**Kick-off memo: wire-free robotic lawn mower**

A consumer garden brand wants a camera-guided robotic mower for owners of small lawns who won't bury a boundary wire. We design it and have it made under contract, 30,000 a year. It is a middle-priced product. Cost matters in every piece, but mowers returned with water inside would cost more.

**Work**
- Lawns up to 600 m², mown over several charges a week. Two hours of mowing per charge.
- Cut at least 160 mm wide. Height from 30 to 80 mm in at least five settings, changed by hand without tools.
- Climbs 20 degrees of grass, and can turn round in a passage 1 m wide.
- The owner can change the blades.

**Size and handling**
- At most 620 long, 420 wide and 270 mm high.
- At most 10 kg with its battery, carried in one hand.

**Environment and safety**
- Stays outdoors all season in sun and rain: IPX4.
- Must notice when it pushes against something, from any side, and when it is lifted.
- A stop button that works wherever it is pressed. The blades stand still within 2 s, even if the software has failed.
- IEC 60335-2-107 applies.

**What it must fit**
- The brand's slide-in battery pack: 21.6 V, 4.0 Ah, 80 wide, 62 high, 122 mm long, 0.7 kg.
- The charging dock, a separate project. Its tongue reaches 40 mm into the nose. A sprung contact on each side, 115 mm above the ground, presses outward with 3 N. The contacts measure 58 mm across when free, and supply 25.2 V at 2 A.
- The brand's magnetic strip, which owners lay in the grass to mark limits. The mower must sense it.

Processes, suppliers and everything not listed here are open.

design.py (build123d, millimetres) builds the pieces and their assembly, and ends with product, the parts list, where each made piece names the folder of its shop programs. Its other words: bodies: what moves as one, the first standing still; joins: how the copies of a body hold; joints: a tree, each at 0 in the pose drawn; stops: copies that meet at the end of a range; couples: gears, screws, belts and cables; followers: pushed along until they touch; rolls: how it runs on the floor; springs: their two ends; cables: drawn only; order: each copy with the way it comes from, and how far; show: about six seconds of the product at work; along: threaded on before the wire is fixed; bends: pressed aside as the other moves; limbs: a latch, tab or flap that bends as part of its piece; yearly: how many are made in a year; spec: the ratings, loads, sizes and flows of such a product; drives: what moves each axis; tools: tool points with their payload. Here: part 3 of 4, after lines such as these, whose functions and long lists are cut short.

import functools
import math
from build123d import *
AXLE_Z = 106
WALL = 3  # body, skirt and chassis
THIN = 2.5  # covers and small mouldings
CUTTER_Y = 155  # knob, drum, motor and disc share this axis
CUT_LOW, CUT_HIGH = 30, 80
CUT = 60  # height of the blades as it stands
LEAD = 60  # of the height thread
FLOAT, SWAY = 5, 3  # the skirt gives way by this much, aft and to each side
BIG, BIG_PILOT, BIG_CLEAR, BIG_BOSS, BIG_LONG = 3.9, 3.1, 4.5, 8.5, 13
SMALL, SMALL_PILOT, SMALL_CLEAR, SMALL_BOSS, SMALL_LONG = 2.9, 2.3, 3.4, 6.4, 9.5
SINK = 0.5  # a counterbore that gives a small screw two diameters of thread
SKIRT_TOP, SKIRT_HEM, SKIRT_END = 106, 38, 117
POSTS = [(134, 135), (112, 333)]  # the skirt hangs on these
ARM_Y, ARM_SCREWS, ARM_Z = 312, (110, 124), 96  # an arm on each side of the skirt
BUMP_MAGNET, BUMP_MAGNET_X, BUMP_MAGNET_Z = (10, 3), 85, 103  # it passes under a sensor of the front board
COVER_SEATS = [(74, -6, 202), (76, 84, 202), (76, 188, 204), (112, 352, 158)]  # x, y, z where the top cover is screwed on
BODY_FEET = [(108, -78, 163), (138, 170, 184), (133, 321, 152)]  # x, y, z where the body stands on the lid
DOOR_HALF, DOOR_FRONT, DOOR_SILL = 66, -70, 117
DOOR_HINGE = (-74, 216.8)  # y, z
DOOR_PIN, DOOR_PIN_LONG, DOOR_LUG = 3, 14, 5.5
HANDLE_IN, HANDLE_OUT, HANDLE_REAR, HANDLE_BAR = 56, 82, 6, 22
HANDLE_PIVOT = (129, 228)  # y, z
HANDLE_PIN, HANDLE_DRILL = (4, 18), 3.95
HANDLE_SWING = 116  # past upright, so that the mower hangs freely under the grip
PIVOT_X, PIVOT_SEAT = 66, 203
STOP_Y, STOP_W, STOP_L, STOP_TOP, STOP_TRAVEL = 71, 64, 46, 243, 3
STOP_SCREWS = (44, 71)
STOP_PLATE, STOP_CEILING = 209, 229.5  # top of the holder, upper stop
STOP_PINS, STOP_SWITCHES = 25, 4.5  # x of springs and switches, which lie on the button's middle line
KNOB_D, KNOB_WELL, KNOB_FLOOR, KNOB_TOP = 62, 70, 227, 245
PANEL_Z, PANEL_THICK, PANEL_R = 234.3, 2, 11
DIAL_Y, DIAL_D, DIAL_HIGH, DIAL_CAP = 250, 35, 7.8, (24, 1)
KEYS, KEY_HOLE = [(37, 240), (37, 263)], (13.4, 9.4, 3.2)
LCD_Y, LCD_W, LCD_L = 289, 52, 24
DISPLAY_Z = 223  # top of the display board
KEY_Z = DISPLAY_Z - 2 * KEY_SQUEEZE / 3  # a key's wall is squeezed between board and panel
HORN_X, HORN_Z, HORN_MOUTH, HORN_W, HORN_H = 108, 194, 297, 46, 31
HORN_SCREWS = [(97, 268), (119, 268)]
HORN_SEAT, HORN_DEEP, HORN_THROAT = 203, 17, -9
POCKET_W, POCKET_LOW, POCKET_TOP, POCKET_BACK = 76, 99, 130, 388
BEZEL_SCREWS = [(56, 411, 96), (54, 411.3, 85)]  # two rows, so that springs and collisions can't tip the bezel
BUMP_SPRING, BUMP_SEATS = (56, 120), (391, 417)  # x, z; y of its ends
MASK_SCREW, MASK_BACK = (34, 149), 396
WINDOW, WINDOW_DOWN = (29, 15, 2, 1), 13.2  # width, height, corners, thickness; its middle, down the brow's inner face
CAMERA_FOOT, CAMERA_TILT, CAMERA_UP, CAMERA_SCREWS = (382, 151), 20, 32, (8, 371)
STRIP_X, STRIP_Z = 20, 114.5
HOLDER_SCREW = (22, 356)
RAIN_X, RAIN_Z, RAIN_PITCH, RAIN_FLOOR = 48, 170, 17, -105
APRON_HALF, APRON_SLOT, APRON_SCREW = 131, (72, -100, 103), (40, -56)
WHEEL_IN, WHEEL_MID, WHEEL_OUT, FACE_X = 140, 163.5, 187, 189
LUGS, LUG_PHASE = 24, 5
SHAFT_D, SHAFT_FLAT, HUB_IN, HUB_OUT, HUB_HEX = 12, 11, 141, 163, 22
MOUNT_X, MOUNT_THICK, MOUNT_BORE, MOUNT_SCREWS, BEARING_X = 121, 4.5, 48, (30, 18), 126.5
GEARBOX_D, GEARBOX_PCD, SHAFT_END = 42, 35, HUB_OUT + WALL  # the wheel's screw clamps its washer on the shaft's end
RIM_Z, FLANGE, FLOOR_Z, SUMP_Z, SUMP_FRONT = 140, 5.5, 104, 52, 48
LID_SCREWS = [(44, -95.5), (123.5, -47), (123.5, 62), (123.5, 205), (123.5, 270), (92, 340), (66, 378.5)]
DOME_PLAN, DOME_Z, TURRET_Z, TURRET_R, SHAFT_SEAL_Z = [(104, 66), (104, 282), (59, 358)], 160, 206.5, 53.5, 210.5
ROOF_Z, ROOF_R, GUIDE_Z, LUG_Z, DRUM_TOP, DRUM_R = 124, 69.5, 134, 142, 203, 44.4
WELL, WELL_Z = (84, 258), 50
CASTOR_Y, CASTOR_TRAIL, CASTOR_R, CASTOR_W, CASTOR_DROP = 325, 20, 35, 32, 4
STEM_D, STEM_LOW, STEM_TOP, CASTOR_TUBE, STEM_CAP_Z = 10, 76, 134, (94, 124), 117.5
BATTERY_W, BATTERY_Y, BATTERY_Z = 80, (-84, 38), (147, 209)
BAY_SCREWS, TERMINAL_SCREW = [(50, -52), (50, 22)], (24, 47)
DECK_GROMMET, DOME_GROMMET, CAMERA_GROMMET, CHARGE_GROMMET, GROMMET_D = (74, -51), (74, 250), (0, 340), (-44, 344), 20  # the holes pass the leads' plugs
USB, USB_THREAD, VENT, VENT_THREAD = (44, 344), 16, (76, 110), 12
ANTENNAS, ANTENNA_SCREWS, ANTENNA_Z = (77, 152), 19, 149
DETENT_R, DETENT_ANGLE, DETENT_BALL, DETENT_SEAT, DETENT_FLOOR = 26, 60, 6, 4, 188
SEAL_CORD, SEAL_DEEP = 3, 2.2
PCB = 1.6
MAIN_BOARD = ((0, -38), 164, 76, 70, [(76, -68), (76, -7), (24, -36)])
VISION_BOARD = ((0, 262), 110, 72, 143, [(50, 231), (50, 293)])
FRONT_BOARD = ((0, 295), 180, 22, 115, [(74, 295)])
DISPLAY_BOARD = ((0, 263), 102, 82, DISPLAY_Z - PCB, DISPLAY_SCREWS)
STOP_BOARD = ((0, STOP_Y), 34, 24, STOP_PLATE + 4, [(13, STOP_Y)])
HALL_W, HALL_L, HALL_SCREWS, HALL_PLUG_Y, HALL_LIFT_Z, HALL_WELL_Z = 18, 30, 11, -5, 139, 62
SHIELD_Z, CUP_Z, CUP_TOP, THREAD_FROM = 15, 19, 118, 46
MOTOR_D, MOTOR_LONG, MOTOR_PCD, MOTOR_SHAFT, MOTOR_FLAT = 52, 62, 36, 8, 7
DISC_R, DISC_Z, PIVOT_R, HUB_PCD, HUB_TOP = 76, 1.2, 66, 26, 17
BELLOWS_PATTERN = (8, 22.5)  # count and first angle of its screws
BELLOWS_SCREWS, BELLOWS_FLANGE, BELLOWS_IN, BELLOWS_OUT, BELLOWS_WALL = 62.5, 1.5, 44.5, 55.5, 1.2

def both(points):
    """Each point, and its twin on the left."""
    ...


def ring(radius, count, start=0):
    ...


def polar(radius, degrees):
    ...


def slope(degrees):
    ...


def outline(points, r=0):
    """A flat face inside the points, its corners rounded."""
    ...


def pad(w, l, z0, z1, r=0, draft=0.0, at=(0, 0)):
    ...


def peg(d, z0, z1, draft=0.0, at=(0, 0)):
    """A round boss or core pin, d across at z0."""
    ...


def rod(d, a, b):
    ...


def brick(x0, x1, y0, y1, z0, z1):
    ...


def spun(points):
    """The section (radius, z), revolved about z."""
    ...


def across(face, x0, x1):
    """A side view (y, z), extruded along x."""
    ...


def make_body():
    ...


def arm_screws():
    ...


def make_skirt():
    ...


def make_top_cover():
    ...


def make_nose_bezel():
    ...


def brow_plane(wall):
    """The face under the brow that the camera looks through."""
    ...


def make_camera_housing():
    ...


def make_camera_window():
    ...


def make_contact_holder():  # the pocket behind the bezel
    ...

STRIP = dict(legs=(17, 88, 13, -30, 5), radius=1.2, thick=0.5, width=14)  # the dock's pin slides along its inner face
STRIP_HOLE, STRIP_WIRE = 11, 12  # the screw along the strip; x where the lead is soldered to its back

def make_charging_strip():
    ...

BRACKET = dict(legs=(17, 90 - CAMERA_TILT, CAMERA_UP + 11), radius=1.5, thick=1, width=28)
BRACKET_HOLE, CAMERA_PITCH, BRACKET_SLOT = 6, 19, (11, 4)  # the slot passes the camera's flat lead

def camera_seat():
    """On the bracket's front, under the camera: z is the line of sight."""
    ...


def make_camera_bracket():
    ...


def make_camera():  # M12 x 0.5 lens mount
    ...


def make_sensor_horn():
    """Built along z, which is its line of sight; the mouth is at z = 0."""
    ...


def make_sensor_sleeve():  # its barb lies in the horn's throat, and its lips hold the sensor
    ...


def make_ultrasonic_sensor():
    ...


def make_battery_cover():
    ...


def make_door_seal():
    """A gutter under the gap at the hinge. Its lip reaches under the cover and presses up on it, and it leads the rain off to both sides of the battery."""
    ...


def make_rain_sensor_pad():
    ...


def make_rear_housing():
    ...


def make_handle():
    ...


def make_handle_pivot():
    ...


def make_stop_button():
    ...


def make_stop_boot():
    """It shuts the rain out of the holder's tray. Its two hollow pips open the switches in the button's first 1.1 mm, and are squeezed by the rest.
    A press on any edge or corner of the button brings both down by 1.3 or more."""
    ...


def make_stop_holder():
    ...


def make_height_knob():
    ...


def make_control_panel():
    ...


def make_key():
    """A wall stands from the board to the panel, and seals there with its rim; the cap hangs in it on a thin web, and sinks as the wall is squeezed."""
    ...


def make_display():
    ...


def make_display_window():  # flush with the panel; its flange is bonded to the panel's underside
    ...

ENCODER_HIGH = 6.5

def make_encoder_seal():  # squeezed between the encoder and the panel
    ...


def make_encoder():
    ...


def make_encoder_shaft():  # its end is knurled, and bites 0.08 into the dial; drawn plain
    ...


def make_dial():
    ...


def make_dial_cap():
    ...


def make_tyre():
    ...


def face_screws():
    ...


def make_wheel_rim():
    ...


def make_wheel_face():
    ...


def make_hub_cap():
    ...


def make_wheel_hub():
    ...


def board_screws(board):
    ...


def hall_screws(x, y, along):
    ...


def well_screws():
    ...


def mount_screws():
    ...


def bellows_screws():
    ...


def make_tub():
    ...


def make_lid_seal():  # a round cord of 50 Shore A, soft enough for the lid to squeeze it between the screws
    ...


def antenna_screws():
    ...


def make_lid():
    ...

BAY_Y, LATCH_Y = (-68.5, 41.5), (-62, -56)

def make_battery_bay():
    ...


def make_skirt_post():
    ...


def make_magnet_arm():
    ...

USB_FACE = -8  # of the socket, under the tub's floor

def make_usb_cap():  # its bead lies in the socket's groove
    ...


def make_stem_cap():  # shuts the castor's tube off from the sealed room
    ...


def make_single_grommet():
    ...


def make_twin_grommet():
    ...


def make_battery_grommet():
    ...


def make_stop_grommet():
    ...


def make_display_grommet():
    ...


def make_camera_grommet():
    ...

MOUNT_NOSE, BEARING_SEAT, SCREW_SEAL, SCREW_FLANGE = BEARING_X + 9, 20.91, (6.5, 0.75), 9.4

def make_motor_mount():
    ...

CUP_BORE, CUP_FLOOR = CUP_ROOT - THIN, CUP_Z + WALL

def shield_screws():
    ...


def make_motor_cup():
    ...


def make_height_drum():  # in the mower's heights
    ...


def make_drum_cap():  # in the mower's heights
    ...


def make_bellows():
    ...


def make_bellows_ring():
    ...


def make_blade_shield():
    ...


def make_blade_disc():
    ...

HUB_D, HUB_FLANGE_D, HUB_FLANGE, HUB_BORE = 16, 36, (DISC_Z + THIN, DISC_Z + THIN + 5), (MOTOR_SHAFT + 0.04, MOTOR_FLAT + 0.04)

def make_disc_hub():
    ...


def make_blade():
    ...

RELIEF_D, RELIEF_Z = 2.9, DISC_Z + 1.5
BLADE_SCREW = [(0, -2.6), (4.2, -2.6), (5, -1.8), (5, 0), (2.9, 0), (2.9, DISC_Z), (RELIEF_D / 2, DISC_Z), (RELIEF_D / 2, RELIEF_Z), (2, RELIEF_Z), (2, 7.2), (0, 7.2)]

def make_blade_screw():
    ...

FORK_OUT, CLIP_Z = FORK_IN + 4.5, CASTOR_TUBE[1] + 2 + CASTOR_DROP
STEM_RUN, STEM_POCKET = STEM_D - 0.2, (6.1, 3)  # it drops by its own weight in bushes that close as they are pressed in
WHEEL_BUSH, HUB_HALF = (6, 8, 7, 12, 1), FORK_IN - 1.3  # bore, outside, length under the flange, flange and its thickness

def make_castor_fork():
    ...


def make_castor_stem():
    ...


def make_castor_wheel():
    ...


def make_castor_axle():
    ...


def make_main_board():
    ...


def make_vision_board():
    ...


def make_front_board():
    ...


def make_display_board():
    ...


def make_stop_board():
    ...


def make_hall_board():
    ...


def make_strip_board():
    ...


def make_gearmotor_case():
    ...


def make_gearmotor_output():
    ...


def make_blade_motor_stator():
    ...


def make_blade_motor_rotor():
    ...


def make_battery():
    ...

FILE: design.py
def make_battery_button():
    top = BATTERY_Z[1]
    side = [(BATTERY_Y[0] + 2, top - 6), (LATCH_Y[1], top - 6), (LATCH_Y[1], top), (LATCH_Y[0] + 2, top + 2.6), (LATCH_Y[0], top + 2.6), (LATCH_Y[0], top), (BATTERY_Y[0] + 2, top)]
    with BuildPart() as button:
        add(across(outline(side), -12, 12))
    return button.part


def make_battery_terminal():
    deck, front, low = RIM_Z + WALL, BATTERY_Y[1], BATTERY_Z[0]
    with BuildPart() as terminal:
        add([brick(-30, 30, front, front + 15, deck, deck + WALL), brick(-19, 19, front, front + 12, deck, low + 18), brick(-30, 30, front, front + 3, deck, low + 18)])
        add([brick(x - 0.5, x + 0.5, front - 10, front, low + 5, low + 13) for x in range(-16, 17, 8)])
        with Locations(*((x, y, deck + WALL) for x, y in both([TERMINAL_SCREW]))):
            Hole(BIG_CLEAR / 2, WALL)
    return terminal.part


def make_usb_socket():  # z = 0 is the face that bears on the tub, with a groove for its O-ring
    r, z = USB_THREAD / 2, USB_FACE
    with BuildPart() as socket:
        add(spun([(0, z), (9, z), (9, z + 2.8), (8.5, z + 3.1), (8.5, z + 4.9), (11.5, z + 4.9), (11.5, 0), (10.5, 0), (10.5, -1.15), (8.4, -1.15), (8.4, 0), (r, 0), (r, 13), (0, 13)]))
        add(pad(8.4, 2.6, z, z + 6.5, 1.2), mode=Mode.SUBTRACT)  # USB type C
    return socket.part


def make_vent():  # z = 0 is the face that bears on the lid, with a groove for its O-ring
    r = VENT_THREAD / 2
    with BuildPart() as vent:
        add(spun([(0, 6), (9.5, 6), (9.5, 0), (8.5, 0), (8.5, 1.15), (6.4, 1.15), (6.4, 0), (r, 0), (r, -10), (3.5, -10), (3.5, 3), (0, 3)]))
    return vent.part


def antenna(wide, patch=0):
    with BuildPart() as part:
        with BuildSketch(Plane.XY.offset(-PCB)):
            RectangleRounded(wide, 2 * ANTENNA_SCREWS + 8, 2)
            with GridLocations(0, 2 * ANTENNA_SCREWS, 1, 2):
                Circle(3.2 / 2, mode=Mode.SUBTRACT)
        extrude(amount=PCB)
        if patch:
            add(pad(patch, patch, 0, 4, 2))
    return part.part


LUG_THICK, LUG_MOUTH, LUG_BARREL = 0.8, 14, 5.4


def make_ring_terminal():
    high = LUG_BARREL / 2
    with BuildPart() as terminal:
        add([peg(9.5, 0, LUG_THICK), brick(0, LUG_MOUTH, -2, 2, 0, LUG_THICK), rod(LUG_BARREL - 0.2, (7, 0, high), (LUG_MOUTH, 0, high))])
        add([peg(5.3, 0, LUG_THICK), rod(4, (8, 0, high), (LUG_MOUTH, 0, high))], mode=Mode.SUBTRACT)
    return terminal.part


def flanged_bush(bore, outside, length, flange, thick):
    inner, r = bore / 2 + 0.02, outside / 2
    with BuildPart() as bush:
        add(spun([(inner, -length), (r - 0.4, -length), (r, 0.6 - length), (r, 0), (flange / 2, 0), (flange / 2, thick), (inner, thick)]))
    return bush.part


# ================================================================ Standard parts

def sleeve(bore, outside, length):
    """Washers, bearing rings, seals and coil springs."""
    with BuildPart() as part:
        with BuildSketch():
            Circle(outside / 2)
            Circle(bore / 2, mode=Mode.SUBTRACT)
        extrude(amount=length)
    return part.part


def slug(d, length):
    """Pins and magnets."""
    with BuildPart() as part:
        Cylinder(d / 2, length, align=(Align.CENTER, Align.CENTER, Align.MIN))
    return part.part


def tapping_screw(d, length):
    r, high = 0.95 * d, 0.83 * d
    with BuildPart() as screw:
        add(spun([(0, -length), (0.1 * d, -length), (d / 2, 0.8 * d - length), (d / 2, 0), (r, 0), (r, 0.58 * high), (0.66 * r, high), (0, high)]))
        add([pad(w, l, high, 0.35 * high) for w, l in ((r, 0.2 * d), (0.2 * d, r))], mode=Mode.SUBTRACT)
    return screw.part


def button_screw(d, length, key, flange=0):
    r, high = 0.95 * d, 0.55 * d
    with BuildPart() as screw:
        add(spun([(0, -length), (0.38 * d, -length), (d / 2, 0.12 * d - length), (d / 2, 0), (r, 0), (r, 0.15 * high), (0.9 * r, 0.42 * high), (0.7 * r, 0.76 * high), (0.48 * r, high), (0, high)]))
        if flange:
            add(peg(flange, 0, 0.2 * d))
        with BuildSketch(Plane.XY.offset(high)):
            RegularPolygon(key / 2, 6, major_radius=False)
        extrude(amount=-0.7 * high, mode=Mode.SUBTRACT)
    return screw.part


def nut(d, flats, high, collar=0):
    with BuildPart() as part:
        with BuildSketch():
            RegularPolygon(flats / 2, 6, major_radius=False)
            Circle(d / 2, mode=Mode.SUBTRACT)
        extrude(amount=high)
        if collar:
            add(spun([(d / 2, high), (flats / 2 - 0.25, high), (flats / 2 - 0.8, high + collar), (d / 2, high + collar)]))
    return part.part


def e_clip(groove, outside, thick):
    with BuildPart() as clip:
        with BuildSketch():
            Circle(outside / 2)
            Circle(groove / 2, mode=Mode.SUBTRACT)
            Rectangle(outside, 0.84 * groove, align=(Align.MIN, Align.CENTER), mode=Mode.SUBTRACT)
        extrude(amount=thick)
    return clip.part


def o_ring(bore, cord):
    with BuildPart() as part:
        Torus((bore + cord) / 2, cord / 2)
    return part.part


def make_insert():
    with BuildPart() as insert:
        add(spun([(2, 0), (2.5, 0), (2.5, -6), (2, -6)]))
    return insert.part

def make_ball():
    with BuildPart() as ball:
        Sphere(DETENT_BALL / 2)
    return ball.part


# ================================================================ Coil springs: wire, outside, active coils, free and fitted length

BALL_Z = TURRET_Z - WALL - math.sqrt(DETENT_BALL ** 2 - DETENT_SEAT ** 2) / 2
DETENT_SPRING = (0.7, 5.8, 7, 14.4, 11.2)  # 7 N: it holds 0.17 N m, and the cutter's weight turns the drum with 0.13 at most
STOP_SPRING = (0.5, 5.6, 16, 41, STOP_TOP - 3 - STOP_PLATE)
BUMPER_SPRING = (0.8, 8.2, 10, 33, BUMP_SEATS[1] - BUMP_SEATS[0])


def coil(wire, outside, coils, free, fitted):
    return sleeve(outside - 2 * wire, outside, fitted)


def make_detent_spring():
    return coil(*DETENT_SPRING)


def make_stop_spring():
    return coil(*STOP_SPRING)


def make_bumper_spring():
    return coil(*BUMPER_SPRING)


# ================================================================ Assembly

UP, DOWN, FORE, AFT, RIGHT, LEFT = (0, 0, 1), (0, 0, -1), (0, 1, 0), (0, -1, 0), (1, 0, 0), (-1, 0, 0)


def facing(way, points, z=None):
    """A place at each point, with its z along the way; a screw's head looks that way."""
    return [Plane(p if z is None else (p[0], p[1], z), z_dir=way).location for p in points]


AXLES = [Pos(0, 0, AXLE_Z) * Rot(0, 90 * side, 0) for side in (1, -1)]
CUTTER, CASTOR = Pos(0, CUTTER_Y, CUT), Pos(0, CASTOR_Y, 0)
CASTOR_AXLE = Pos(0, CASTOR_Y - CASTOR_TRAIL, CASTOR_R) * Rot(0, 90, 0)
BLADES = [CUTTER * Rot(0, 0, 30 + 120 * k) * Pos(PIVOT_R, 0, 0) for k in range(3)]
HORNS = [Plane((side * HORN_X, HORN_MOUTH, HORN_Z), x_dir=LEFT, z_dir=FORE).location for side in (1, -1)]
STRIPS = [Plane((side * (STRIP_X - STRIP_HOLE), POCKET_BACK, STRIP_Z), x_dir=(side, 0, 0), z_dir=FORE).location for side in (1, -1)]
BRACKET_AT = Pos(0, CAMERA_SCREWS[1] - BRACKET_HOLE, CAMERA_FOOT[1]) * Rot(0, 0, 90)
CAMERA_AT = BRACKET_AT * camera_seat().location
RAIN_SCREWS = both([(RAIN_X, RAIN_Z + k * RAIN_PITCH / 2) for k in (1, -1)])
DIAL_Z = KNOB_TOP - DIAL_HIGH
DECK_LEFT, DOME_LEFT = both([DECK_GROMMET])[1], both([DOME_GROMMET])[1]
RAIN_BACK = RAIN_FLOOR + 2
DETENT = (Pos(0, CUTTER_Y) * Pos(polar(DETENT_R, DETENT_ANGLE))).position
ARMS = [Pos(BUMP_MAGNET_X, ARM_Y), Pos(-BUMP_MAGNET_X, ARM_Y) * Rot(0, 0, 180)]


def halves(at, z):
    return [Pos(*at, z) * Rot(0, 0, turn) for turn in (0, 180)]


def board_at(layout):
    return Pos(*layout[0], layout[3])


def on_board(layout):
    return facing(UP, board_screws(layout), layout[3] + PCB)


def under_board(layout):
    return facing(DOWN, board_screws(layout), layout[3])


if __name__ == "__main__":
    big, small = tapping_screw(BIG, BIG_LONG), tapping_screw(SMALL, SMALL_LONG)
    m4x8, m4x10, m5x12, flanged_screw = button_screw(4, 8, 2.5), button_screw(4, 10, 2.5), button_screw(5, 12, 3), button_screw(4, 10, 2.5, SCREW_FLANGE)
    long_screw, m3x6, lock_nut, ring_terminal = tapping_screw(BIG, 16), button_screw(3, 6, 2), nut(5, 8, 4.7, 1.5), make_ring_terminal()
    mount, gear_case, gear_output, mount_seal = make_motor_mount(), make_gearmotor_case(), make_gearmotor_output(), o_ring(50, 2)
    inner_ring, outer_ring, lip_seal = sleeve(12, 14.9, 5), sleeve(15.5, 21, 5), sleeve(12, 22, 4)
    hub, rim, tyre, face, hub_cap, wheel_washer = make_wheel_hub(), make_wheel_rim(), make_tyre(), make_wheel_face(), make_hub_cap(), sleeve(5.5, 18, 2)
    blade, blade_screw, insert, bush, magnet = make_blade(), make_blade_screw(), make_insert(), flanged_bush(STEM_D, 14, 10, 19, 2), slug(*BUMP_MAGNET)
    horn, horn_sleeve, sensor, strip, key = make_sensor_horn(), make_sensor_sleeve(), make_ultrasonic_sensor(), make_charging_strip(), make_key()
    post, pivot, rain_pad, arm, strip_board = make_skirt_post(), make_handle_pivot(), make_rain_sensor_pad(), make_magnet_arm(), make_strip_board()
    single, twin, battery_grommet, stop_grommet = make_single_grommet(), make_twin_grommet(), make_battery_grommet(), make_stop_grommet()
    display_grommet, camera_grommet, screw_seal, wheel_bush = make_display_grommet(), make_camera_grommet(), o_ring(4, 1), flanged_bush(*WHEEL_BUSH)
    stop_spring, bumper_spring, handle_pin, door_pin = make_stop_spring(), make_bumper_spring(), slug(*HANDLE_PIN), slug(DOOR_PIN, DOOR_PIN_LONG)
    here, on_cutter = Location(), Pos(0, CUTTER_Y, 0)

    assembly = Compound(children=[
        here * make_tub(),  # Tub-1
        Pos(0, 0, RIM_Z - SEAL_DEEP) * make_lid_seal(),  # Lid seal-1
        here * make_lid(),  # Lid-1
        *[at * big for at in facing(UP, both(LID_SCREWS), RIM_Z + WALL)],  # Lid screw
        *[at * single for at in halves(DOME_GROMMET, DOME_Z - WALL)],  # Single grommet
        *[at * display_grommet for at in halves(DOME_LEFT, DOME_Z - WALL)],  # Display grommet
        *[at * camera_grommet for at in halves(CAMERA_GROMMET, DOME_Z - WALL)],  # Camera grommet
        *[at * battery_grommet for at in halves(DECK_GROMMET, RIM_Z)],  # Battery grommet
        *[at * stop_grommet for at in halves(DECK_LEFT, RIM_Z)],  # Stop grommet
        *[at * twin for at in halves(CHARGE_GROMMET, FLOOR_Z)],  # Twin grommet
        Pos(*VENT, DOME_Z) * make_vent(),  # Vent-1
        Pos(*VENT, DOME_Z + 0.58) * o_ring(13, 1.5),  # Vent seal-1
        Pos(*VENT, DOME_Z - WALL - 6) * nut(VENT_THREAD, 18, 6),  # Vent nut-1
        Pos(*USB, FLOOR_Z) * make_usb_socket(),  # USB socket-1
        Pos(*USB, FLOOR_Z - 0.58) * o_ring(17, 1.5),  # USB seal-1
        Pos(*USB, FLOOR_Z + WALL) * nut(USB_THREAD, 24, 8),  # USB nut-1
        Pos(*USB, FLOOR_Z + USB_FACE) * make_usb_cap(),  # USB cap-1
        Pos(*ANTENNAS, ANTENNA_Z) * antenna(12),  # Radio antenna-1
        Pos(-ANTENNAS[0], ANTENNAS[1], ANTENNA_Z) * antenna(26, 25),  # Satellite antenna-1
        *[at * small for at in facing(DOWN, antenna_screws(), ANTENNA_Z - PCB)],  # Antenna screw
        here * make_battery_bay(),  # Battery bay-1
        here * make_battery_terminal(),  # Battery terminal-1
        *[at * big for at in facing(UP, both([*BAY_SCREWS, TERMINAL_SCREW]), RIM_Z + 2 * WALL)],  # Bay screw
        here * make_battery(),  # Battery-1
        here * make_battery_button(),  # Battery button-1

        board_at(MAIN_BOARD) * make_main_board(),  # Main board-1
        board_at(FRONT_BOARD) * make_front_board(),  # Front board-1
        board_at(VISION_BOARD) * Pos(0, 0, PCB) * Rot(0, 180, 0) * make_vision_board(),  # Vision board-1
        *[Pos(*p, HALL_WELL_Z) * Rot(0, 0, 90) * strip_board for p in both([WELL])],  # Strip board
        Pos(0, CASTOR_Y, HALL_LIFT_Z) * make_hall_board(),  # Hall board-1
        *[at * small for at in on_board(MAIN_BOARD) + on_board(FRONT_BOARD) + facing(UP, well_screws(), HALL_WELL_Z + PCB)],  # Tub board screw
        *[at * small for at in under_board(VISION_BOARD) + facing(DOWN, hall_screws(0, CASTOR_Y, (1, 0)), HALL_LIFT_Z)],  # Lid board screw

        *[axle * mount for axle in AXLES],  # Motor mount
        *[axle * gear_case for axle in AXLES],  # Gearmotor case
        *[axle * gear_output for axle in AXLES],  # Gearmotor output
        *[axle * Pos(*p, MOUNT_X + MOUNT_THICK) * flanged_screw for axle in AXLES for p in ring(GEARBOX_PCD / 2, 4, 45)],  # Gearmotor screw, thread lock
        *[axle * Pos(*p, MOUNT_X + SCREW_SEAL[1] / 2) * screw_seal for axle in AXLES for p in ring(GEARBOX_PCD / 2, 4, 45)],  # Screw seal
        *[axle * Pos(0, 0, MOUNT_X + 0.78) * mount_seal for axle in AXLES],  # Mount seal
        *[axle * Pos(z - AXLE_Z, y, MOUNT_X + MOUNT_THICK) * big for axle in AXLES for y, z in mount_screws()],  # Mount screw
        *[axle * Pos(0, 0, BEARING_X) * inner_ring for axle in AXLES],  # Bearing inner ring
        *[axle * Pos(0, 0, BEARING_X) * outer_ring for axle in AXLES],  # Bearing outer ring
        *[axle * Pos(0, 0, BEARING_X + 5.3) * lip_seal for axle in AXLES],  # Lip seal
        *[axle * hub for axle in AXLES],  # Wheel hub
        *[axle * rim for axle in AXLES],  # Wheel rim
        *[axle * Rot(0, 0, LUG_PHASE) * tyre for axle in AXLES],  # Tyre
        *[axle * face for axle in AXLES],  # Wheel face
        *[axle * at * small for axle in AXLES for at in facing(DOWN, face_screws(), HUB_OUT)],  # Face screw
        *[axle * Pos(0, 0, SHAFT_END) * wheel_washer for axle in AXLES],  # Wheel washer
        *[axle * Pos(0, 0, SHAFT_END + 2) * m5x12 for axle in AXLES],  # Wheel screw, thread lock
        *[axle * hub_cap for axle in AXLES],  # Hub cap

        CUTTER * make_motor_cup(),  # Motor cup-1
        CUTTER * Pos(0, 0, CUP_FLOOR - 0.58) * o_ring(44, 1.5),  # Motor seal-1
        CUTTER * make_blade_motor_stator(),  # Blade motor stator-1
        CUTTER * make_blade_motor_rotor(),  # Blade motor rotor-1
        *[CUTTER * at * flanged_screw for at in facing(DOWN, ring(MOTOR_PCD / 2, 4, 45), CUP_Z)],  # Blade motor screw, thread lock
        CUTTER * make_bellows(),  # Bellows-1
        Pos(0, CUTTER_Y, ROOF_Z - THIN - BELLOWS_FLANGE) * make_bellows_ring(),  # Bellows ring-1
        *[at * small for at in facing(DOWN, bellows_screws(), ROOF_Z - THIN - BELLOWS_FLANGE + SINK)],  # Bellows screw
        CUTTER * make_blade_shield(),  # Blade shield-1
        *[CUTTER * at * small for at in facing(DOWN, shield_screws(), SHIELD_Z + SINK)],  # Shield screw
        CUTTER * make_disc_hub(),  # Disc hub-1
        CUTTER * Pos(0, 0, DISC_Z - 1) * sleeve(4.3, 12, 1),  # Hub washer-1
        CUTTER * Pos(0, 0, DISC_Z - 1) * Rot(180, 0, 0) * m4x10,  # Hub screw, thread lock-1
        CUTTER * make_blade_disc(),  # Blade disc-1
        *[CUTTER * at * m4x8 for at in facing(DOWN, ring(HUB_PCD / 2, 3), DISC_Z)],  # Disc screw, thread lock
        *[at * Pos(0, 0, DISC_Z) * Rot(180, 0, 0) * insert for at in BLADES],  # Blade insert
        *[at * blade for at in BLADES],  # Blade
        *[at * blade_screw for at in BLADES],  # Blade screw, thread lock
        on_cutter * make_height_drum(),  # Height drum-1
        on_cutter * make_drum_cap(),  # Drum cap-1
        Pos(0, CUTTER_Y, SHAFT_SEAL_Z + 1.2) * o_ring(16, 2),  # Shaft seal-1
        Pos(DETENT.X, DETENT.Y, BALL_Z) * make_ball(),  # Detent ball-1
        Pos(DETENT.X, DETENT.Y, DETENT_FLOOR) * make_detent_spring(),  # Detent spring-1
        on_cutter * make_height_knob(),  # Height knob-1

        *[at * bush for at in facing(UP, [(0, CASTOR_Y, CASTOR_TUBE[1])]) + facing(DOWN, [(0, CASTOR_Y, CASTOR_TUBE[0])])],  # Castor bush
        CASTOR * make_castor_fork(),  # Castor fork-1
        CASTOR * make_castor_stem(),  # Castor stem-1
        CASTOR * Pos(0, 0, CLIP_Z) * e_clip(8, 16, 1),  # Stem clip-1
        CASTOR_AXLE * make_castor_wheel(),  # Castor wheel-1
        *[CASTOR_AXLE * Rot(turn, 0, 0) * Pos(0, 0, HUB_HALF) * wheel_bush for turn in (0, 180)],  # Wheel bush
        CASTOR_AXLE * Pos(0, 0, -FORK_OUT) * make_castor_axle(),  # Castor axle-1
        CASTOR_AXLE * Pos(0, 0, FORK_OUT + 0.1) * e_clip(5, 11, 0.7),  # Axle clip-1
        CASTOR * Pos(0, 0, STEM_TOP - STEM_POCKET[1]) * slug(6, 3),  # Lift magnet-1
        CASTOR * make_stem_cap(),  # Stem cap-1

        BRACKET_AT * make_camera_bracket(),  # Camera bracket-1
        CAMERA_AT * make_camera(),  # Camera-1
        *[CAMERA_AT * at * m3x6 for at in facing(DOWN, both([(CAMERA_PITCH / 2, 0)]), -BRACKET["thick"])],  # Camera screw
        *[at * small for at in facing(UP, both([CAMERA_SCREWS]), CAMERA_FOOT[1] + BRACKET["thick"])],  # Bracket screw
        here * make_contact_holder(),  # Contact holder-1
        *[at * strip for at in STRIPS],  # Charging strip
        *[at * Pos(STRIP_HOLE, 0, STRIP["thick"]) * small for at in STRIPS],  # Strip screw
        here * make_camera_housing(),  # Camera housing-1
        brow_plane(2).location * Pos(0, -WINDOW_DOWN, -WINDOW[3]) * make_camera_window(),  # Camera window-1
        *[at * small for at in facing(AFT, both([(MASK_SCREW[0], BUMP_SEATS[0] - WALL, MASK_SCREW[1])]))],  # Housing screw
        *[at * small for at in facing(DOWN, both([HOLDER_SCREW]), FLOOR_Z - WALL)],  # Holder screw

        here * make_body(),  # Body-1
        *[at * big for at in facing(DOWN, [(x, y, z - WALL) for x, y, z in both(BODY_FEET)])],  # Body screw
        here * make_top_cover(),  # Top cover-1
        *[at * big for at in facing(DOWN, [(x, y, z - THIN) for x, y, z in both(COVER_SEATS)])],  # Cover screw
        here * make_handle(),  # Handle-1
        *[Pos(x, y, PIVOT_SEAT) * pivot for x, y in both([(PIVOT_X, HANDLE_PIVOT[0])])],  # Handle pivot
        *[at * handle_pin for side in (1, -1) for at in facing((side, 0, 0), [(side * (HANDLE_IN + 0.6), *HANDLE_PIVOT)])],  # Handle pin
        *[at * long_screw for at in facing(DOWN, both([(PIVOT_X, HANDLE_PIVOT[0])]), PIVOT_SEAT - THIN)],  # Pivot screw
        here * make_door_seal(),  # Door seal-1
        here * make_battery_cover(),  # Battery cover-1
        *[at * door_pin for side in (1, -1) for at in facing((side, 0, 0), [(side * (DOOR_HALF - DOOR_LUG), *DOOR_HINGE)])],  # Cover pin
        *[Plane((x, RAIN_FLOOR, RAIN_Z), x_dir=RIGHT, z_dir=AFT).location * rain_pad for x in (RAIN_X, -RAIN_X)],  # Rain sensor pad
        *[at * m5x12 for at in facing(AFT, [(x, RAIN_FLOOR - 2, z) for x, z in RAIN_SCREWS])],  # Rain electrode
        *[Plane((x, RAIN_BACK, z), x_dir=(-x, 0, 0), z_dir=FORE).location * ring_terminal for x, z in RAIN_SCREWS],  # Ring terminal
        *[at * lock_nut for at in facing(FORE, [(x, RAIN_BACK + LUG_THICK, z) for x, z in RAIN_SCREWS])],  # Electrode nut
        here * make_rear_housing(),  # Rear housing-1
        *[at * big for at in facing(DOWN, both([(*APRON_SLOT[:2], APRON_SLOT[2] - THIN), (*APRON_SCREW, SUMP_Z - WALL)]))],  # Rear screw

        Pos(0, STOP_Y, 0) * make_stop_button(),  # Stop button-1
        Pos(0, STOP_Y, 0) * make_stop_boot(),  # Stop boot-1
        Pos(0, STOP_Y, 0) * make_stop_holder(),  # Stop holder-1
        *[Pos(x, STOP_Y, STOP_PLATE) * stop_spring for x in (STOP_PINS, -STOP_PINS)],  # Stop spring
        board_at(STOP_BOARD) * make_stop_board(),  # Stop board-1
        *[at * small for at in on_board(STOP_BOARD) + facing(DOWN, both([STOP_SCREWS]), STOP_PLATE - WALL)],  # Stop screw
        Pos(0, 0, PANEL_Z) * make_control_panel(),  # Control panel-1
        board_at(DISPLAY_BOARD) * make_display_board(),  # Display board-1
        *[at * small for at in under_board(DISPLAY_BOARD)],  # Display screw
        Pos(0, LCD_Y, DISPLAY_Z) * make_display(),  # Display-1
        Pos(0, LCD_Y, PANEL_Z) * make_display_window(),  # Display window-1
        Pos(*KEYS[0], KEY_Z) * key,  # Start key-1
        *[Pos(*p, KEY_Z) * key for p in both(KEYS)[1:]],  # Key
        Pos(0, DIAL_Y, DISPLAY_Z) * make_encoder(),  # Encoder-1
        Pos(0, DIAL_Y, DISPLAY_Z) * make_encoder_shaft(),  # Encoder shaft-1
        Pos(0, DIAL_Y, DISPLAY_Z + ENCODER_HIGH) * make_encoder_seal(),  # Encoder seal-1
        Pos(0, DIAL_Y, DIAL_Z) * make_dial(),  # Dial-1
        Pos(0, DIAL_Y, DIAL_Z + DIAL_HIGH - 1) * make_dial_cap(),  # Dial cap-1
        *[at * horn for at in HORNS],  # Sensor horn
        *[at * horn_sleeve for at in HORNS],  # Sensor sleeve
        *[at * sensor for at in HORNS],  # Ultrasonic sensor
        *[at * small for at in facing(DOWN, both(HORN_SCREWS), HORN_SEAT - THIN)],  # Horn screw

        here * make_skirt(),  # Skirt-1
        here * make_nose_bezel(),  # Nose bezel-1
        *[at * small for at in facing(AFT, both([(x, y - WALL, z) for x, y, z in BEZEL_SCREWS]))],  # Bezel screw
        *[at * arm for at in ARMS],  # Magnet arm
        *[at * Pos(0, 0, BUMP_MAGNET_Z - BUMP_MAGNET[1]) * magnet for at in ARMS],  # Bump magnet
        *[at * small for at in facing(DOWN, arm_screws(), ARM_Z - WALL)],  # Arm screw
        *[at * bumper_spring for at in facing(FORE, both([(BUMP_SPRING[0], BUMP_SEATS[0], BUMP_SPRING[1])]))],  # Bumper spring
        *[Pos(*p, SKIRT_TOP - WALL) * post for p in both(POSTS)],  # Skirt post
        *[at * long_screw for at in facing(DOWN, both(POSTS), SKIRT_TOP - WALL - 2)],  # Post screw
    ])


# ================================================================ Product

def made(name, material, finish, folder=None, **more):
    return {name: {"folder": folder or name.lower().replace(" ", "_"), "material": material, "finish": finish, **more}}


def bought(what, *names, **more):
    return {name: {"bought": what, **more} for name in names}


def tapped(d, pitch, places, z0, z1):
    return [{"male": False, "d": d, "pitch": pitch, "from": [x, y, z0], "to": [x, y, z1]} for x, y in places]


def threaded(d, pitch, z0, z1):
    return [{"male": True, "d": d, "pitch": pitch, "from": [0, 0, z0], "to": [0, 0, z1]}]


def copies(name, *numbers):
    """copies("Key", 3) names the first three; copies("Key", 2, 3) the second to the third."""
    first, last = numbers if len(numbers) == 2 else (1, numbers[0])
    return [f"{name}-{k}" for k in range(first, last + 1)]


def put(what, way, travel, **more):
    return {"put": what if isinstance(what, list) else [what], "from": [*way], "travel": travel, **more}


def group(name, first, *steps):
    return {"group": name, "steps": [{"put": [first]}, *steps]}


def hinge(name, on, moves, at, axis, **more):
    return {"name": name, "type": "hinge", "on": on, "moves": moves, "at": [*at], "axis": [*axis], **more}


def slide(name, on, moves, at, axis, travel, **more):
    return {"name": name, "type": "slide", "on": on, "moves": moves, "at": [*at], "axis": [*axis], "range": travel, **more}


BLACK, ORANGE, GREY, BOARD = "#262628 plastic", "#f97c12 plastic", "#b9babc plastic", "green plastic"
GEARMOTOR = "brushless planetary gear motor 42 mm 24 V 15 W 150:1 with Hall sensors"  # 30 rpm on the battery's 21.6 V
BLADE_MOTOR = "brushless motor 52 mm 24 V 60 W 4000 rpm with Hall sensors, thermistor and two sealed 608 bearings"  # governed to 3400 rpm
BATTERY = "lithium-ion battery pack 21.6 V 4.0 Ah with protection, thermistor and release button"
ENCODER = "sealed rotary encoder EC11 with 20 detents and knurled shaft"

PIECES = {
    **made("Tub", "PP-GF30", BLACK), **made("Lid", "PP-GF30", BLACK), **made("Lid seal", "silicone", "grey rubber"),
    **made("Battery bay", "PP-GF30", BLACK), **made("USB cap", "TPE", "black rubber"), **made("Stem cap", "rubber EPDM", "black rubber"),
    **made("Single grommet", "rubber EPDM", "black rubber"), **made("Twin grommet", "rubber EPDM", "black rubber"),
    **made("Battery grommet", "rubber EPDM", "black rubber"), **made("Display grommet", "rubber EPDM", "black rubber"),
    **made("Stop grommet", "rubber EPDM", "black rubber"), **made("Camera grommet", "rubber EPDM", "black rubber"), **made("Display window", "PC", "clear"),
    **made("Door seal", "rubber EPDM", "black rubber"), **made("Encoder seal", "silicone", "grey rubber"), **made("Magnet arm", "ASA", "black plastic"),
    **made("Body", "PP", BLACK), **made("Skirt", "PP", BLACK), **made("Nose bezel", "PP", BLACK), **made("Rear housing", "PP", BLACK),
    **made("Top cover", "ASA", ORANGE), **made("Battery cover", "ASA", BLACK), **made("Rain sensor pad", "ASA", "black plastic"),
    **made("Handle", "PP-GF30", BLACK), **made("Handle pivot", "PA6-GF30", BLACK), **made("Skirt post", "acetal (POM)", "black plastic"),
    **made("Stop button", "ASA", "#e0302a plastic"), **made("Stop holder", "ASA", BLACK), **made("Stop boot", "silicone", "grey rubber"),
    **made("Height knob", "ASA", "black plastic"),
    **made("Control panel", "PC", "#303133 plastic"), **made("Key", "silicone", "#55575a rubber"), **made("Start key", "silicone", "#f97c12 rubber", "key"),
    **made("Dial", "ASA", ORANGE), **made("Dial cap", "PC", "#303133 plastic"),
    **made("Sensor horn", "ASA", "black plastic"), **made("Sensor sleeve", "silicone", "black rubber"),
    **made("Camera housing", "ASA", "black plastic"), **made("Camera window", "PC", "clear"), **made("Camera bracket", "galvanised steel DX51D", "zinc steel"),
    **made("Contact holder", "ASA", "black plastic"), **made("Charging strip", "phosphor bronze", "nickel", flexible=True),
    **made("Motor mount", "PA6-GF30", BLACK), **made("Wheel hub", "sintered steel", "zinc steel"), **made("Wheel rim", "PP", BLACK),
    **made("Tyre", "TPE", "#2b2b2d rubber"), **made("Wheel face", "ASA", GREY), **made("Hub cap", "ASA", GREY),
    **made("Motor cup", "PP-GF30", BLACK), **made("Height drum", "acetal (POM)", "white plastic"), **made("Drum cap", "acetal (POM)", "white plastic"),
    **made("Bellows", "rubber EPDM", "black rubber"), **made("Bellows ring", "PP-GF30", BLACK), **made("Blade shield", "PP", BLACK),
    **made("Blade disc", "PA6-GF30", BLACK), **made("Blade", "stainless steel 420", "stainless steel"),
    **made("Disc hub", "aluminium 6061-T6", "aluminium", threads=tapped(4, 0.7, ring(HUB_PCD / 2, 3), *HUB_FLANGE)),
    **made("Blade screw, thread lock", "bolt steel 23MnB4", "zinc steel", "blade_screw", threads=threaded(4, 0.7, RELIEF_Z, BLADE_SCREW[-1][1])),
    **made("Castor fork", "PA6-GF30", BLACK), **made("Castor wheel", "PP", BLACK),
    **made("Castor stem", "stainless steel 303", "stainless steel"), **made("Castor axle", "stainless steel 304", "stainless steel"),
    **made("Main board", "FR4", BOARD), **made("Vision board", "FR4", BOARD), **made("Front board", "FR4", BOARD),
    **made("Display board", "FR4", BOARD), **made("Stop board", "FR4", BOARD), **made("Hall board", "FR4", BOARD), **made("Strip board", "FR4", BOARD),
    **made("Detent spring", "stainless steel 304", "stainless steel"), **made("Stop spring", "stainless steel 304", "stainless steel"),
    **made("Bumper spring", "stainless steel 304", "stainless steel"),

    **bought(GEARMOTOR, "Gearmotor case", finish="steel", material="steel", grams=660, threads=tapped(4, 0.7, ring(GEARBOX_PCD / 2, 4, 45), MOUNT_X, MOUNT_X - 9)),
    **bought(GEARMOTOR, "Gearmotor output", finish="steel", material="steel", grams=70, threads=tapped(5, 0.8, [(0, 0)], SHAFT_END, SHAFT_END - 14)),
    **bought(BLADE_MOTOR, "Blade motor stator", finish="aluminium", material="steel", grams=400, threads=tapped(4, 0.7, ring(MOTOR_PCD / 2, 4, 45), CUP_FLOOR, CUP_FLOOR + 8)),
    **bought(BLADE_MOTOR, "Blade motor rotor", finish="steel", material="steel", grams=150, threads=tapped(4, 0.7, [(0, 0)], DISC_Z + 0.5, DISC_Z + 12)),
    **bought(BATTERY, "Battery", finish="#303133 plastic", material="PC-ABS", grams=695),
    **bought(BATTERY, "Battery button", finish="#e0302a plastic", material="PC-ABS", grams=5),
    **bought("battery terminal block, 5 blades, 30 A", "Battery terminal", finish="black plastic", material="PA6", grams=25),
    **bought("sealed wide-angle HDR camera module 3.3 V with M12 lens", "Camera", finish="black plastic", grams=14, threads=tapped(3, 0.5, both([(CAMERA_PITCH / 2, 0)]), 0, 6)),
    **bought("sealed ultrasonic sensor 16 mm 40 kHz 3.3 V with built-in driver and plug", "Ultrasonic sensor", finish="#d9907a paint", material="aluminium", grams=5),
    **bought("LCD module 128 x 48, 3.3 V", "Display", finish="#b4b9b6 plastic", material="glass", grams=16),
    **bought(ENCODER, "Encoder", "Encoder shaft", finish="steel", grams=3),
    **bought("sealed USB-C panel socket M16 x 1 with CC resistors and lead", "USB socket", finish="black plastic", material="PA6", grams=8, threads=threaded(USB_THREAD, 1, 0, 13)),
    **bought("screw-in membrane vent M12 x 1.5", "Vent", finish="black plastic", material="PA6", grams=3, threads=threaded(VENT_THREAD, 1.5, 0, -10)),
    **bought("2.4 GHz board antenna with U.FL lead", "Radio antenna", finish=BOARD, material="FR4", grams=2),
    **bought("satellite patch antenna 25 x 25 with U.FL lead", "Satellite antenna", finish="#d8d0c0 plastic", material="FR4", grams=14),
    **bought("insulated crimp ring terminal M5 for 0.5 to 1.5 mm2", "Ring terminal", finish="tin", material="copper"),
    **bought("flanged plain bush 10 x 14 x 12", "Castor bush", finish="white plastic", material="acetal (POM)"),
    **bought("flanged plain bush 6 x 8 x 8", "Wheel bush", finish="white plastic", material="acetal (POM)"),
    **bought("radial shaft seal 12 x 22 x 4", "Lip seal", finish="black rubber", material="rubber NBR"),
    **bought("extra large washer ISO 7094 M5, 5.5 x 18 x 2", "Wheel washer", finish="zinc steel", material="steel"),
    **bought("large washer ISO 7093 M4, 4.3 x 12 x 1", "Hub washer", finish="zinc steel", material="steel"),
    **bought("BEARING 6801", "Bearing inner ring", "Bearing outer ring"), **bought("BALL 6", "Detent ball"), **bought("MAGNET 6x3", "Lift magnet"), **bought("MAGNET 10x3", "Bump magnet"),
    **bought("ORING 4x1", "Screw seal"), **bought("ORING 13x1.5", "Vent seal"), **bought("ORING 17x1.5", "USB seal"), **bought("ORING 44x1.5", "Motor seal"),
    **bought("ISO4035 M12x1.5", "Vent nut"), **bought("ISO4035 M16x1", "USB nut"),
    **bought("ORING 50x2", "Mount seal"), **bought("ORING 16x2", "Shaft seal"), **bought("INSERT M4x6", "Blade insert"),
    **bought("DIN6799 8", "Stem clip"), **bought("DIN6799 5", "Axle clip", finish="stainless steel"),
    **bought("grooved pin ISO 8745 4 x 18", "Handle pin", finish="stainless steel", material="stainless steel 303"),
    **bought("grooved pin ISO 8745 3 x 14", "Cover pin", finish="stainless steel", material="stainless steel 303"),
    **bought("TAPPING 3.9x13", "Lid screw", "Bay screw", "Mount screw", "Body screw", "Cover screw", "Rear screw"),
    **bought("TAPPING 3.9x16", "Pivot screw", "Post screw"),
    **bought("TAPPING 2.9x9.5", "Tub board screw", "Lid board screw", "Face screw", "Bellows screw", "Shield screw", "Bracket screw", "Strip screw",
             "Housing screw", "Holder screw", "Stop screw", "Display screw", "Horn screw", "Bezel screw", "Antenna screw", "Arm screw"),
    **bought("ISO7380 M3x6", "Camera screw"), **bought("ISO7380 M4x8", "Disc screw, thread lock", finish="zinc steel"), **bought("ISO7380 M4x10", "Hub screw, thread lock", finish="zinc steel"),
    **bought("flanged button head screw ISO 7380-2 M4 x 10", "Gearmotor screw, thread lock", "Blade motor screw, thread lock", finish="zinc steel", material="steel",
             threads=threaded(4, 0.7, 0, -10)),
    **bought("ISO7380 M5x12", "Wheel screw, thread lock", finish="zinc steel"),
    **bought("ISO7380 M5x12", "Rain electrode", finish="stainless steel"), **bought("ISO7040 M5", "Electrode nut", finish="stainless steel"),
}

SIDES = [(1, "right", RIGHT, LEFT), (2, "left", LEFT, RIGHT)]  # number of the copies, name, outward, inward
WHEEL = ["Gearmotor output", "Bearing inner ring", "Wheel hub", "Wheel rim", "Tyre", "Wheel face", "Wheel washer", "Wheel screw, thread lock", "Hub cap"]

BODIES = {
    "chassis": ["Tub-1"],
    **{f"{side} wheel": [f"{name}-{k}" for name in WHEEL] + copies("Face screw", 3 * k - 2, 3 * k) for k, side, _, _ in SIDES},
    "cutter": ["Motor cup-1", "Motor seal-1", "Blade motor stator-1", *copies("Blade motor screw, thread lock", 4), "Blade shield-1", *copies("Shield screw", 3)],
    "disc": ["Blade motor rotor-1", "Disc hub-1", "Hub washer-1", "Hub screw, thread lock-1", "Blade disc-1", *copies("Disc screw, thread lock", 3), *copies("Blade insert", 3), *copies("Blade screw, thread lock", 3)],
    **{f"blade {k}": [f"Blade-{k}"] for k in (1, 2, 3)},
    "knob": ["Height drum-1", "Drum cap-1", "Height knob-1"],
    "detent": ["Detent ball-1"],
    "castor": ["Castor fork-1", "Castor stem-1", "Stem clip-1", "Lift magnet-1", "Castor axle-1", "Axle clip-1"],
    "castor wheel": ["Castor wheel-1", *copies("Wheel bush", 2)],
    "skirt": ["Skirt-1", "Nose bezel-1", *copies("Bezel screw", 4), *copies("Magnet arm", 2), *copies("Bump magnet", 2), *copies("Arm screw", 4)],
    "handle": ["Handle-1", *copies("Handle pin", 2)],
    "stop": ["Stop button-1"],
    "dial": ["Encoder shaft-1", "Dial-1", "Dial cap-1"],
    "battery cover": ["Battery cover-1", *copies("Rain sensor pad", 2), *copies("Rain electrode", 4), *copies("Ring terminal", 4), *copies("Electrode nut", 4)],
    "battery": ["Battery-1"],
    "battery button": ["Battery button-1"],
    "USB cap": ["USB cap-1"],
}

LID_GROMMETS = ["Single grommet", "Display grommet", "Camera grommet", "Battery grommet", "Stop grommet"]

JOINS = [
    *([f"{a}-{k}", f"{b}-{k}", how] for k in (1, 2) for a, b, how in (
        ("Tyre", "Wheel rim", "overmould"), ("Hub cap", "Wheel face", "snap"), ("Bearing outer ring", "Motor mount", "press"), ("Lip seal", "Motor mount", "press"),
        ("Bearing inner ring", "Gearmotor output", "press"),  # a transition fit, drawn size on size
        ("Sensor sleeve", "Sensor horn", "press"), ("Ultrasonic sensor", "Sensor sleeve", "press"), ("Bump magnet", "Magnet arm", "glue"))),
    *([f"{a}-{k}", b, "press"] for k in (1, 2) for a, b in (
        ("Castor bush", "Tub-1"), ("Wheel bush", "Castor wheel-1"), ("Bumper spring", "Contact holder-1"),
        ("Handle pin", "Handle-1"), ("Cover pin", "Body-1"))),  # the ridges of these pins bite into their holes; drawn plain
    *([insert, "Blade disc-1", "press"] for insert in copies("Blade insert", 3)),  # knurled, and sunk in hot
    ["Lift magnet-1", "Castor stem-1", "glue"], ["Castor fork-1", "Castor stem-1", "overmould"], ["Stem cap-1", "Tub-1", "press"],
    *([half, "Lid-1", "press"] for name in LID_GROMMETS for half in copies(name, 2)), *([half, "Tub-1", "press"] for half in copies("Twin grommet", 2)),
    ["Stop boot-1", "Stop holder-1", "press"], ["Door seal-1", "Body-1", "press"], ["Display window-1", "Control panel-1", "glue"],
    ["Shaft seal-1", "Lid-1", "press"],  # it is squeezed in its seat, and the knob's hub keeps it there
    ["Control panel-1", "Top cover-1", "glue"], ["Camera window-1", "Camera housing-1", "glue"], ["Dial cap-1", "Dial-1", "glue"],
    ["Dial-1", "Encoder shaft-1", "press"], ["Encoder-1", "Display board-1", "solder"], ["Display-1", "Display board-1", "solder"],
]

RAISE, LOWER = CUT_HIGH - CUT, CUT_LOW - CUT
CATCH_LIFT = 6  # degrees
KNOB_RANGE = [360 * LOWER / LEAD, 360 * RAISE / LEAD]

JOINTS = [
    *(hinge(f"{side} wheel", "chassis", f"{side} wheel", (out[0] * WHEEL_MID, 0, AXLE_Z), LEFT) for _, side, out, _ in SIDES),
    hinge("knob", "chassis", "knob", (0, CUTTER_Y, DRUM_TOP), DOWN, range=KNOB_RANGE, holds_by=["Detent ball-1", "Lid-1"]),
    slide("lift", "chassis", "cutter", (0, CUTTER_Y, ROOF_Z), UP, [LOWER, RAISE]),
    slide("detent", "knob", "detent", (DETENT.X, DETENT.Y, BALL_Z), DOWN, [0, 1]),
    hinge("disc", "cutter", "disc", (0, CUTTER_Y, CUT + DISC_Z), DOWN),
    *(hinge(f"blade {k}", "disc", f"blade {k}", at.position, UP, holds_by="load") for k, at in enumerate(BLADES, 1)),
    {"name": "castor", "type": "turn-slide", "on": "chassis", "moves": "castor", "at": [0, CASTOR_Y, FLOOR_Z], "axis": UP, "range": {"slide": [-CASTOR_DROP, 0]}, "lifted": True},
    hinge("castor wheel", "castor", "castor wheel", CASTOR_AXLE.position, LEFT),
    {"name": "skirt", "type": "turn-slide", "on": "chassis", "moves": "skirt", "at": [0, POSTS[0][1], SKIRT_TOP], "axis": AFT, "about": UP,
     "range": {"slide": [0, FLOAT], "turn": [-0.6, 0.6]}, "after": {"skirt.slide": 3.5}},
    hinge("handle", "chassis", "handle", (0, *HANDLE_PIVOT), LEFT, range=[0, HANDLE_SWING], holds_by="hand"),
    slide("stop", "chassis", "stop", (0, STOP_Y, STOP_TOP), DOWN, [0, STOP_TRAVEL]),
    hinge("dial", "chassis", "dial", (0, DIAL_Y, DIAL_Z), UP, holds_by=["Encoder-1", "Encoder shaft-1"]),
    hinge("battery cover", "chassis", "battery cover", (0, *DOOR_HINGE), LEFT, range=[0, 113], holds_by=["Battery cover-1", "Lid-1"], after={"catch": CATCH_LIFT}),
    slide("battery", "chassis", "battery", (0, 0, BATTERY_Z[0]), AFT, [0, 130], comes_out=True, after={"catch": CATCH_LIFT, "battery cover": 110, "battery button": 3}),
    slide("battery button", "battery", "battery button", (0, LATCH_Y[0], BATTERY_Z[1]), DOWN, [0, 3], holds_by=["Battery-1", "Battery button-1"]),  # a spring in the pack returns it
    slide("USB cap", "chassis", "USB cap", (*USB, FLOOR_Z), DOWN, [0, 10], comes_out=True, holds_by=["USB cap-1", "USB socket-1"]),
]

STOPS = [
    *({"joint": "knob", "at": end, "between": ["Drum cap-1", "Lid-1"]} for end in KNOB_RANGE),
    *({"joint": "skirt.slide", "at": end, "between": ["Skirt-1", post]} for end in (0, FLOAT) for post in copies("Skirt post", 4)),
    {"joint": "castor.slide", "at": 0, "between": ["Castor fork-1", "Castor bush-2"]},
    {"joint": "castor.slide", "at": -CASTOR_DROP, "between": ["Stem clip-1", "Castor bush-1"]},
    {"joint": "stop", "at": 0, "between": ["Stop button-1", "Top cover-1"]},
    {"joint": "stop", "at": STOP_TRAVEL, "between": ["Stop button-1", "Stop holder-1"]},
    {"joint": "battery", "at": 0, "between": ["Battery-1", "Battery terminal-1"]},
    {"joint": "USB cap", "at": 0, "between": ["USB cap-1", "USB socket-1"]},
]

SPRINGS = [
    # the bellows is a soft boot that folds between the cup and the tub, and pushes with 5 N at most
    {"copy": "Bellows-1", "from": ["cutter", [0, CUTTER_Y, CUT + CUP_Z - BELLOWS_FLANGE]], "to": ["chassis", [0, CUTTER_Y, ROOF_Z]]},
    {"copy": "Detent spring-1", "from": ["knob", [DETENT.X, DETENT.Y, DETENT_FLOOR]], "to": ["detent", [DETENT.X, DETENT.Y, DETENT_FLOOR + DETENT_SPRING[4]]]},
    *({"copy": f"Stop spring-{k}", "from": ["chassis", [out[0] * STOP_PINS, STOP_Y, STOP_PLATE]], "to": ["stop", [out[0] * STOP_PINS, STOP_Y, STOP_PLATE + STOP_SPRING[4]]]}
      for k, _, out, _ in SIDES),
    *({"copy": f"Bumper spring-{k}", "from": ["chassis", [out[0] * BUMP_SPRING[0], BUMP_SEATS[0], BUMP_SPRING[1]]], "to": ["skirt", [out[0] * BUMP_SPRING[0], BUMP_SEATS[1], BUMP_SPRING[1]]]}
      for k, _, out, _ in SIDES),
]


def drive_steps(k, side, out, inward):
    return [
        group(f"{side} drive", f"Motor mount-{k}", put([f"Mount seal-{k}", *copies("Screw seal", 4 * k - 3, 4 * k)], inward, 15),
              put([f"Gearmotor case-{k}", f"Gearmotor output-{k}"], inward, 60), put(copies("Gearmotor screw, thread lock", 4 * k - 3, 4 * k), out, 50),
              put([f"Bearing inner ring-{k}", f"Bearing outer ring-{k}"], out, 45), put(f"Lip seal-{k}", out, 40)),
        put(f"@{side} drive", out, 125), put(copies("Mount screw", 4 * k - 3, 4 * k), out, 55)]


def wheel_steps(k, side, out, inward):
    return [
        put(f"Wheel hub-{k}", out, 50),
        group(f"{side} wheel", f"Wheel rim-{k}", {"put": [f"Tyre-{k}"], "in_place": "poured"},  # injected round the rim
              put(f"Wheel face-{k}", out, 30), put(copies("Face screw", 3 * k - 2, 3 * k), inward, 40)),
        put(f"@{side} wheel", out, 60), put(f"Wheel washer-{k}", out, 30), put(f"Wheel screw, thread lock-{k}", out, 40), put(f"Hub cap-{k}", out, 20)]


def horn_steps(k, side, out, inward):
    return [group(f"{side} horn", f"Sensor horn-{k}", put(f"Sensor sleeve-{k}", AFT, 20), put(f"Ultrasonic sensor-{k}", FORE, 30)), put(f"@{side} horn", DOWN, 70)]


def arm_steps(k, side, out, inward):
    return [group(f"{side} arm", f"Magnet arm-{k}", put(f"Bump magnet-{k}", UP, 10)), put(f"@{side} arm", DOWN, 75)]


def grommet_steps(name, travel):
    return [group(name, f"{name}-1", put(f"{name}-2", AFT, 10)), put(f"@{name}", UP, travel)]


SIGHT = (CAMERA_AT * Pos(0, 0, 1)).position - CAMERA_AT.position

ORDER = [
    {"put": ["Tub-1"]}, put("Castor bush-1", UP, 30), put("Castor bush-2", DOWN, 50),
    group("socket", "USB socket-1", put("USB seal-1", UP, 20), put("USB cap-1", DOWN, 10)), put("@socket", DOWN, 80), put("USB nut-1", UP, 45),
    put(["Main board-1", "Front board-1", *copies("Strip board", 2)], UP, 90), put(copies("Tub board screw", 12), UP, 95),
    *(step for side in SIDES for step in drive_steps(*side)),

    group("cup", "Motor cup-1", put("Motor seal-1", UP, 105), put(["Blade motor stator-1", "Blade motor rotor-1"], UP, 125), put(copies("Blade motor screw, thread lock", 4), DOWN, 30)),
    put("@cup", DOWN, 135), put("Height drum-1", UP, 50, lead=LEAD, at=[0, CUTTER_Y, LUG_Z]), put("Drum cap-1", UP, 10),
    put("Bellows-1", DOWN, 80), put("Bellows ring-1", DOWN, 80), put(copies("Bellows screw", BELLOWS_PATTERN[0]), DOWN, 85),
    put("Blade shield-1", DOWN, 40), put(copies("Shield screw", 3), DOWN, 40),

    group("castor", "Castor stem-1", put("Castor fork-1", DOWN, 20),  # the fork is injected round the stem
          group("castor wheel", "Castor wheel-1", put("Wheel bush-1", RIGHT, 12), put("Wheel bush-2", LEFT, 12)),
          put("Lift magnet-1", UP, 10), put("@castor wheel", DOWN, 50), put("Castor axle-1", LEFT, 55), put("Axle clip-1", UP, 70)),
    put("@castor", DOWN, 90), {"put": ["Stem clip-1"], "path": [[-15, 0, 0], [0, 0, 110]]}, put("Stem cap-1", UP, 100),

    group("nose", "Contact holder-1", put(copies("Charging strip", 2), FORE, 30), put(copies("Strip screw", 2), FORE, 40), put(copies("Bumper spring", 2), FORE, 45),
          group("mask", "Camera housing-1", put("Camera window-1", AFT, 40)), put("@mask", FORE, 25), put(copies("Housing screw", 2), AFT, 50)),
    put("@nose", FORE, 70), put(copies("Holder screw", 2), DOWN, 115), *grommet_steps("Twin grommet", 135),

    group("camera", "Camera bracket-1", put("Camera-1", SIGHT, 20), put(copies("Camera screw", 2), -SIGHT, 30)),
    group("lid", "Lid-1", *(step for name in LID_GROMMETS for step in grommet_steps(name, 85)), put("Vent seal-1", UP, 85),
          put("Vent-1", UP, 80), put("Vent nut-1", DOWN, 35), put(["Vision board-1", "Hall board-1", "Radio antenna-1", "Satellite antenna-1"], DOWN, 30),
          put([*copies("Lid board screw", 6), *copies("Antenna screw", 4)], DOWN, 35), put("Battery terminal-1", UP, 80), put(copies("Bay screw", 5, 6), UP, 90),
          put(["Battery-1", "Battery button-1"], AFT, 150),  # the owner slides it in last, through the open cover
          put("Battery bay-1", UP, 80), put(copies("Bay screw", 4), UP, 90), put("@camera", UP, 75), put(copies("Bracket screw", 2), UP, 80)),
    put(["Lid seal-1", "Detent spring-1"], UP, 100), put("Detent ball-1", UP, 40),
    put("@lid", UP, 105), put(copies("Lid screw", 14), UP, 105), put("Shaft seal-1", UP, 25), put("Height knob-1", UP, 35),

    group("display", "Display board-1", put(["Encoder-1", "Encoder shaft-1"], UP, 15), put("Display-1", UP, 25),
          put(["Start key-1", *copies("Key", 3), "Encoder seal-1"], UP, 25)),
    group("panel", "Control panel-1", put("Display window-1", DOWN, 10)),
    group("stop", "Stop holder-1", put("Stop board-1", UP, 20), put(copies("Stop screw", 2), UP, 25), put("Stop boot-1", UP, 20), put(copies("Stop spring", 2), UP, 20),
          put("Stop button-1", UP, 40)),
    group("handle", "Handle-1", put(copies("Handle pivot", 2), DOWN, 20), put("Handle pin-1", LEFT, 25), put("Handle pin-2", RIGHT, 25)),
    group("door", "Battery cover-1", put(copies("Rain sensor pad", 2), AFT, 20), put(copies("Rain electrode", 4), AFT, 30),
          put(copies("Ring terminal", 4), FORE, 40), put(copies("Electrode nut", 4), FORE, 40)),
    group("top", "Top cover-1", put("@panel", UP, 15), put("@display", DOWN, 100), put(copies("Display screw", 4), DOWN, 90),
          put("Dial-1", UP, 10), put("Dial cap-1", UP, 10), put("@stop", DOWN, 100), put(copies("Stop screw", 3, 4), DOWN, 70),
          *(step for side in SIDES for step in horn_steps(*side)), put(copies("Horn screw", 4), DOWN, 70),
          group("body", "Body-1", put("Door seal-1", DOWN, 120)), put("@body", DOWN, 90), put(copies("Cover screw", 8), DOWN, 110), put("@handle", UP, 45), put(copies("Pivot screw", 2), DOWN, 115),
          put("@door", UP, 125), put("Cover pin-1", RIGHT, 130), put("Cover pin-2", LEFT, 130)),
    put("@top", UP, 130), put(copies("Body screw", 6), DOWN, 200),

    group("skirt", "Skirt-1", *(step for side in SIDES for step in arm_steps(*side)), put(copies("Arm screw", 4), DOWN, 65),
          put("Nose bezel-1", FORE, 30), put(copies("Bezel screw", 4), AFT, 30)),
    put("@skirt", FORE, 330), put(copies("Skirt post", 4), DOWN, 110), put(copies("Post screw", 4), DOWN, 120),
    put("Rear housing-1", DOWN, 110), put(copies("Rear screw", 4), DOWN, 115),
    *(step for side in SIDES for step in wheel_steps(*side)),

    put("Disc hub-1", DOWN, 80), put("Hub washer-1", DOWN, 65), put("Hub screw, thread lock-1", DOWN, 75),
    group("disc", "Blade disc-1", put(copies("Blade insert", 3), DOWN, 10), put(copies("Blade", 3), DOWN, 10), put(copies("Blade screw, thread lock", 3), DOWN, 10)),
    put("@disc", DOWN, 75), put(copies("Disc screw, thread lock", 3), DOWN, 70),
]


def cable(d, colour, *corners):
    """A cable runs straight from corner to corner, and bends on 3.3 diameters. A corner is on the chassis, or names its body last."""
    points, bodies = [Vector(c[:3]) for c in corners], [c[3] if len(c) > 3 else "chassis" for c in corners]
    ways = [(b - a).normalized() for a, b in zip(points, points[1:])]
    through = [(bodies[0], points[0], ways[0])]
    for body, point, before, after in zip(bodies[1:], points[1:], ways, ways[1:]):
        reach = 3.3 * d * slope(before.get_angle(after) / 2)
        through += [(body, point - before * reach, before), (body, point + after * reach, after)]
    through.append((bodies[-1], points[-1], ways[-1]))
    return {"d": d, "finish": f"{colour} rubber", "through": [[body, [round(v, 2) for v in at], [round(v, 3) for v in way]] for body, at, way in through]}


def three_wires(*corners):
    """Three cores side by side, from plug to plug."""
    last = len(corners) - 1
    return [cable(1.1, colour, *((x + step, y, z + step * (0 < k < last)) for k, (x, y, z) in enumerate(corners))) for step, colour in ((-1.2, "red"), (0, "yellow"), (1.2, "black"))]
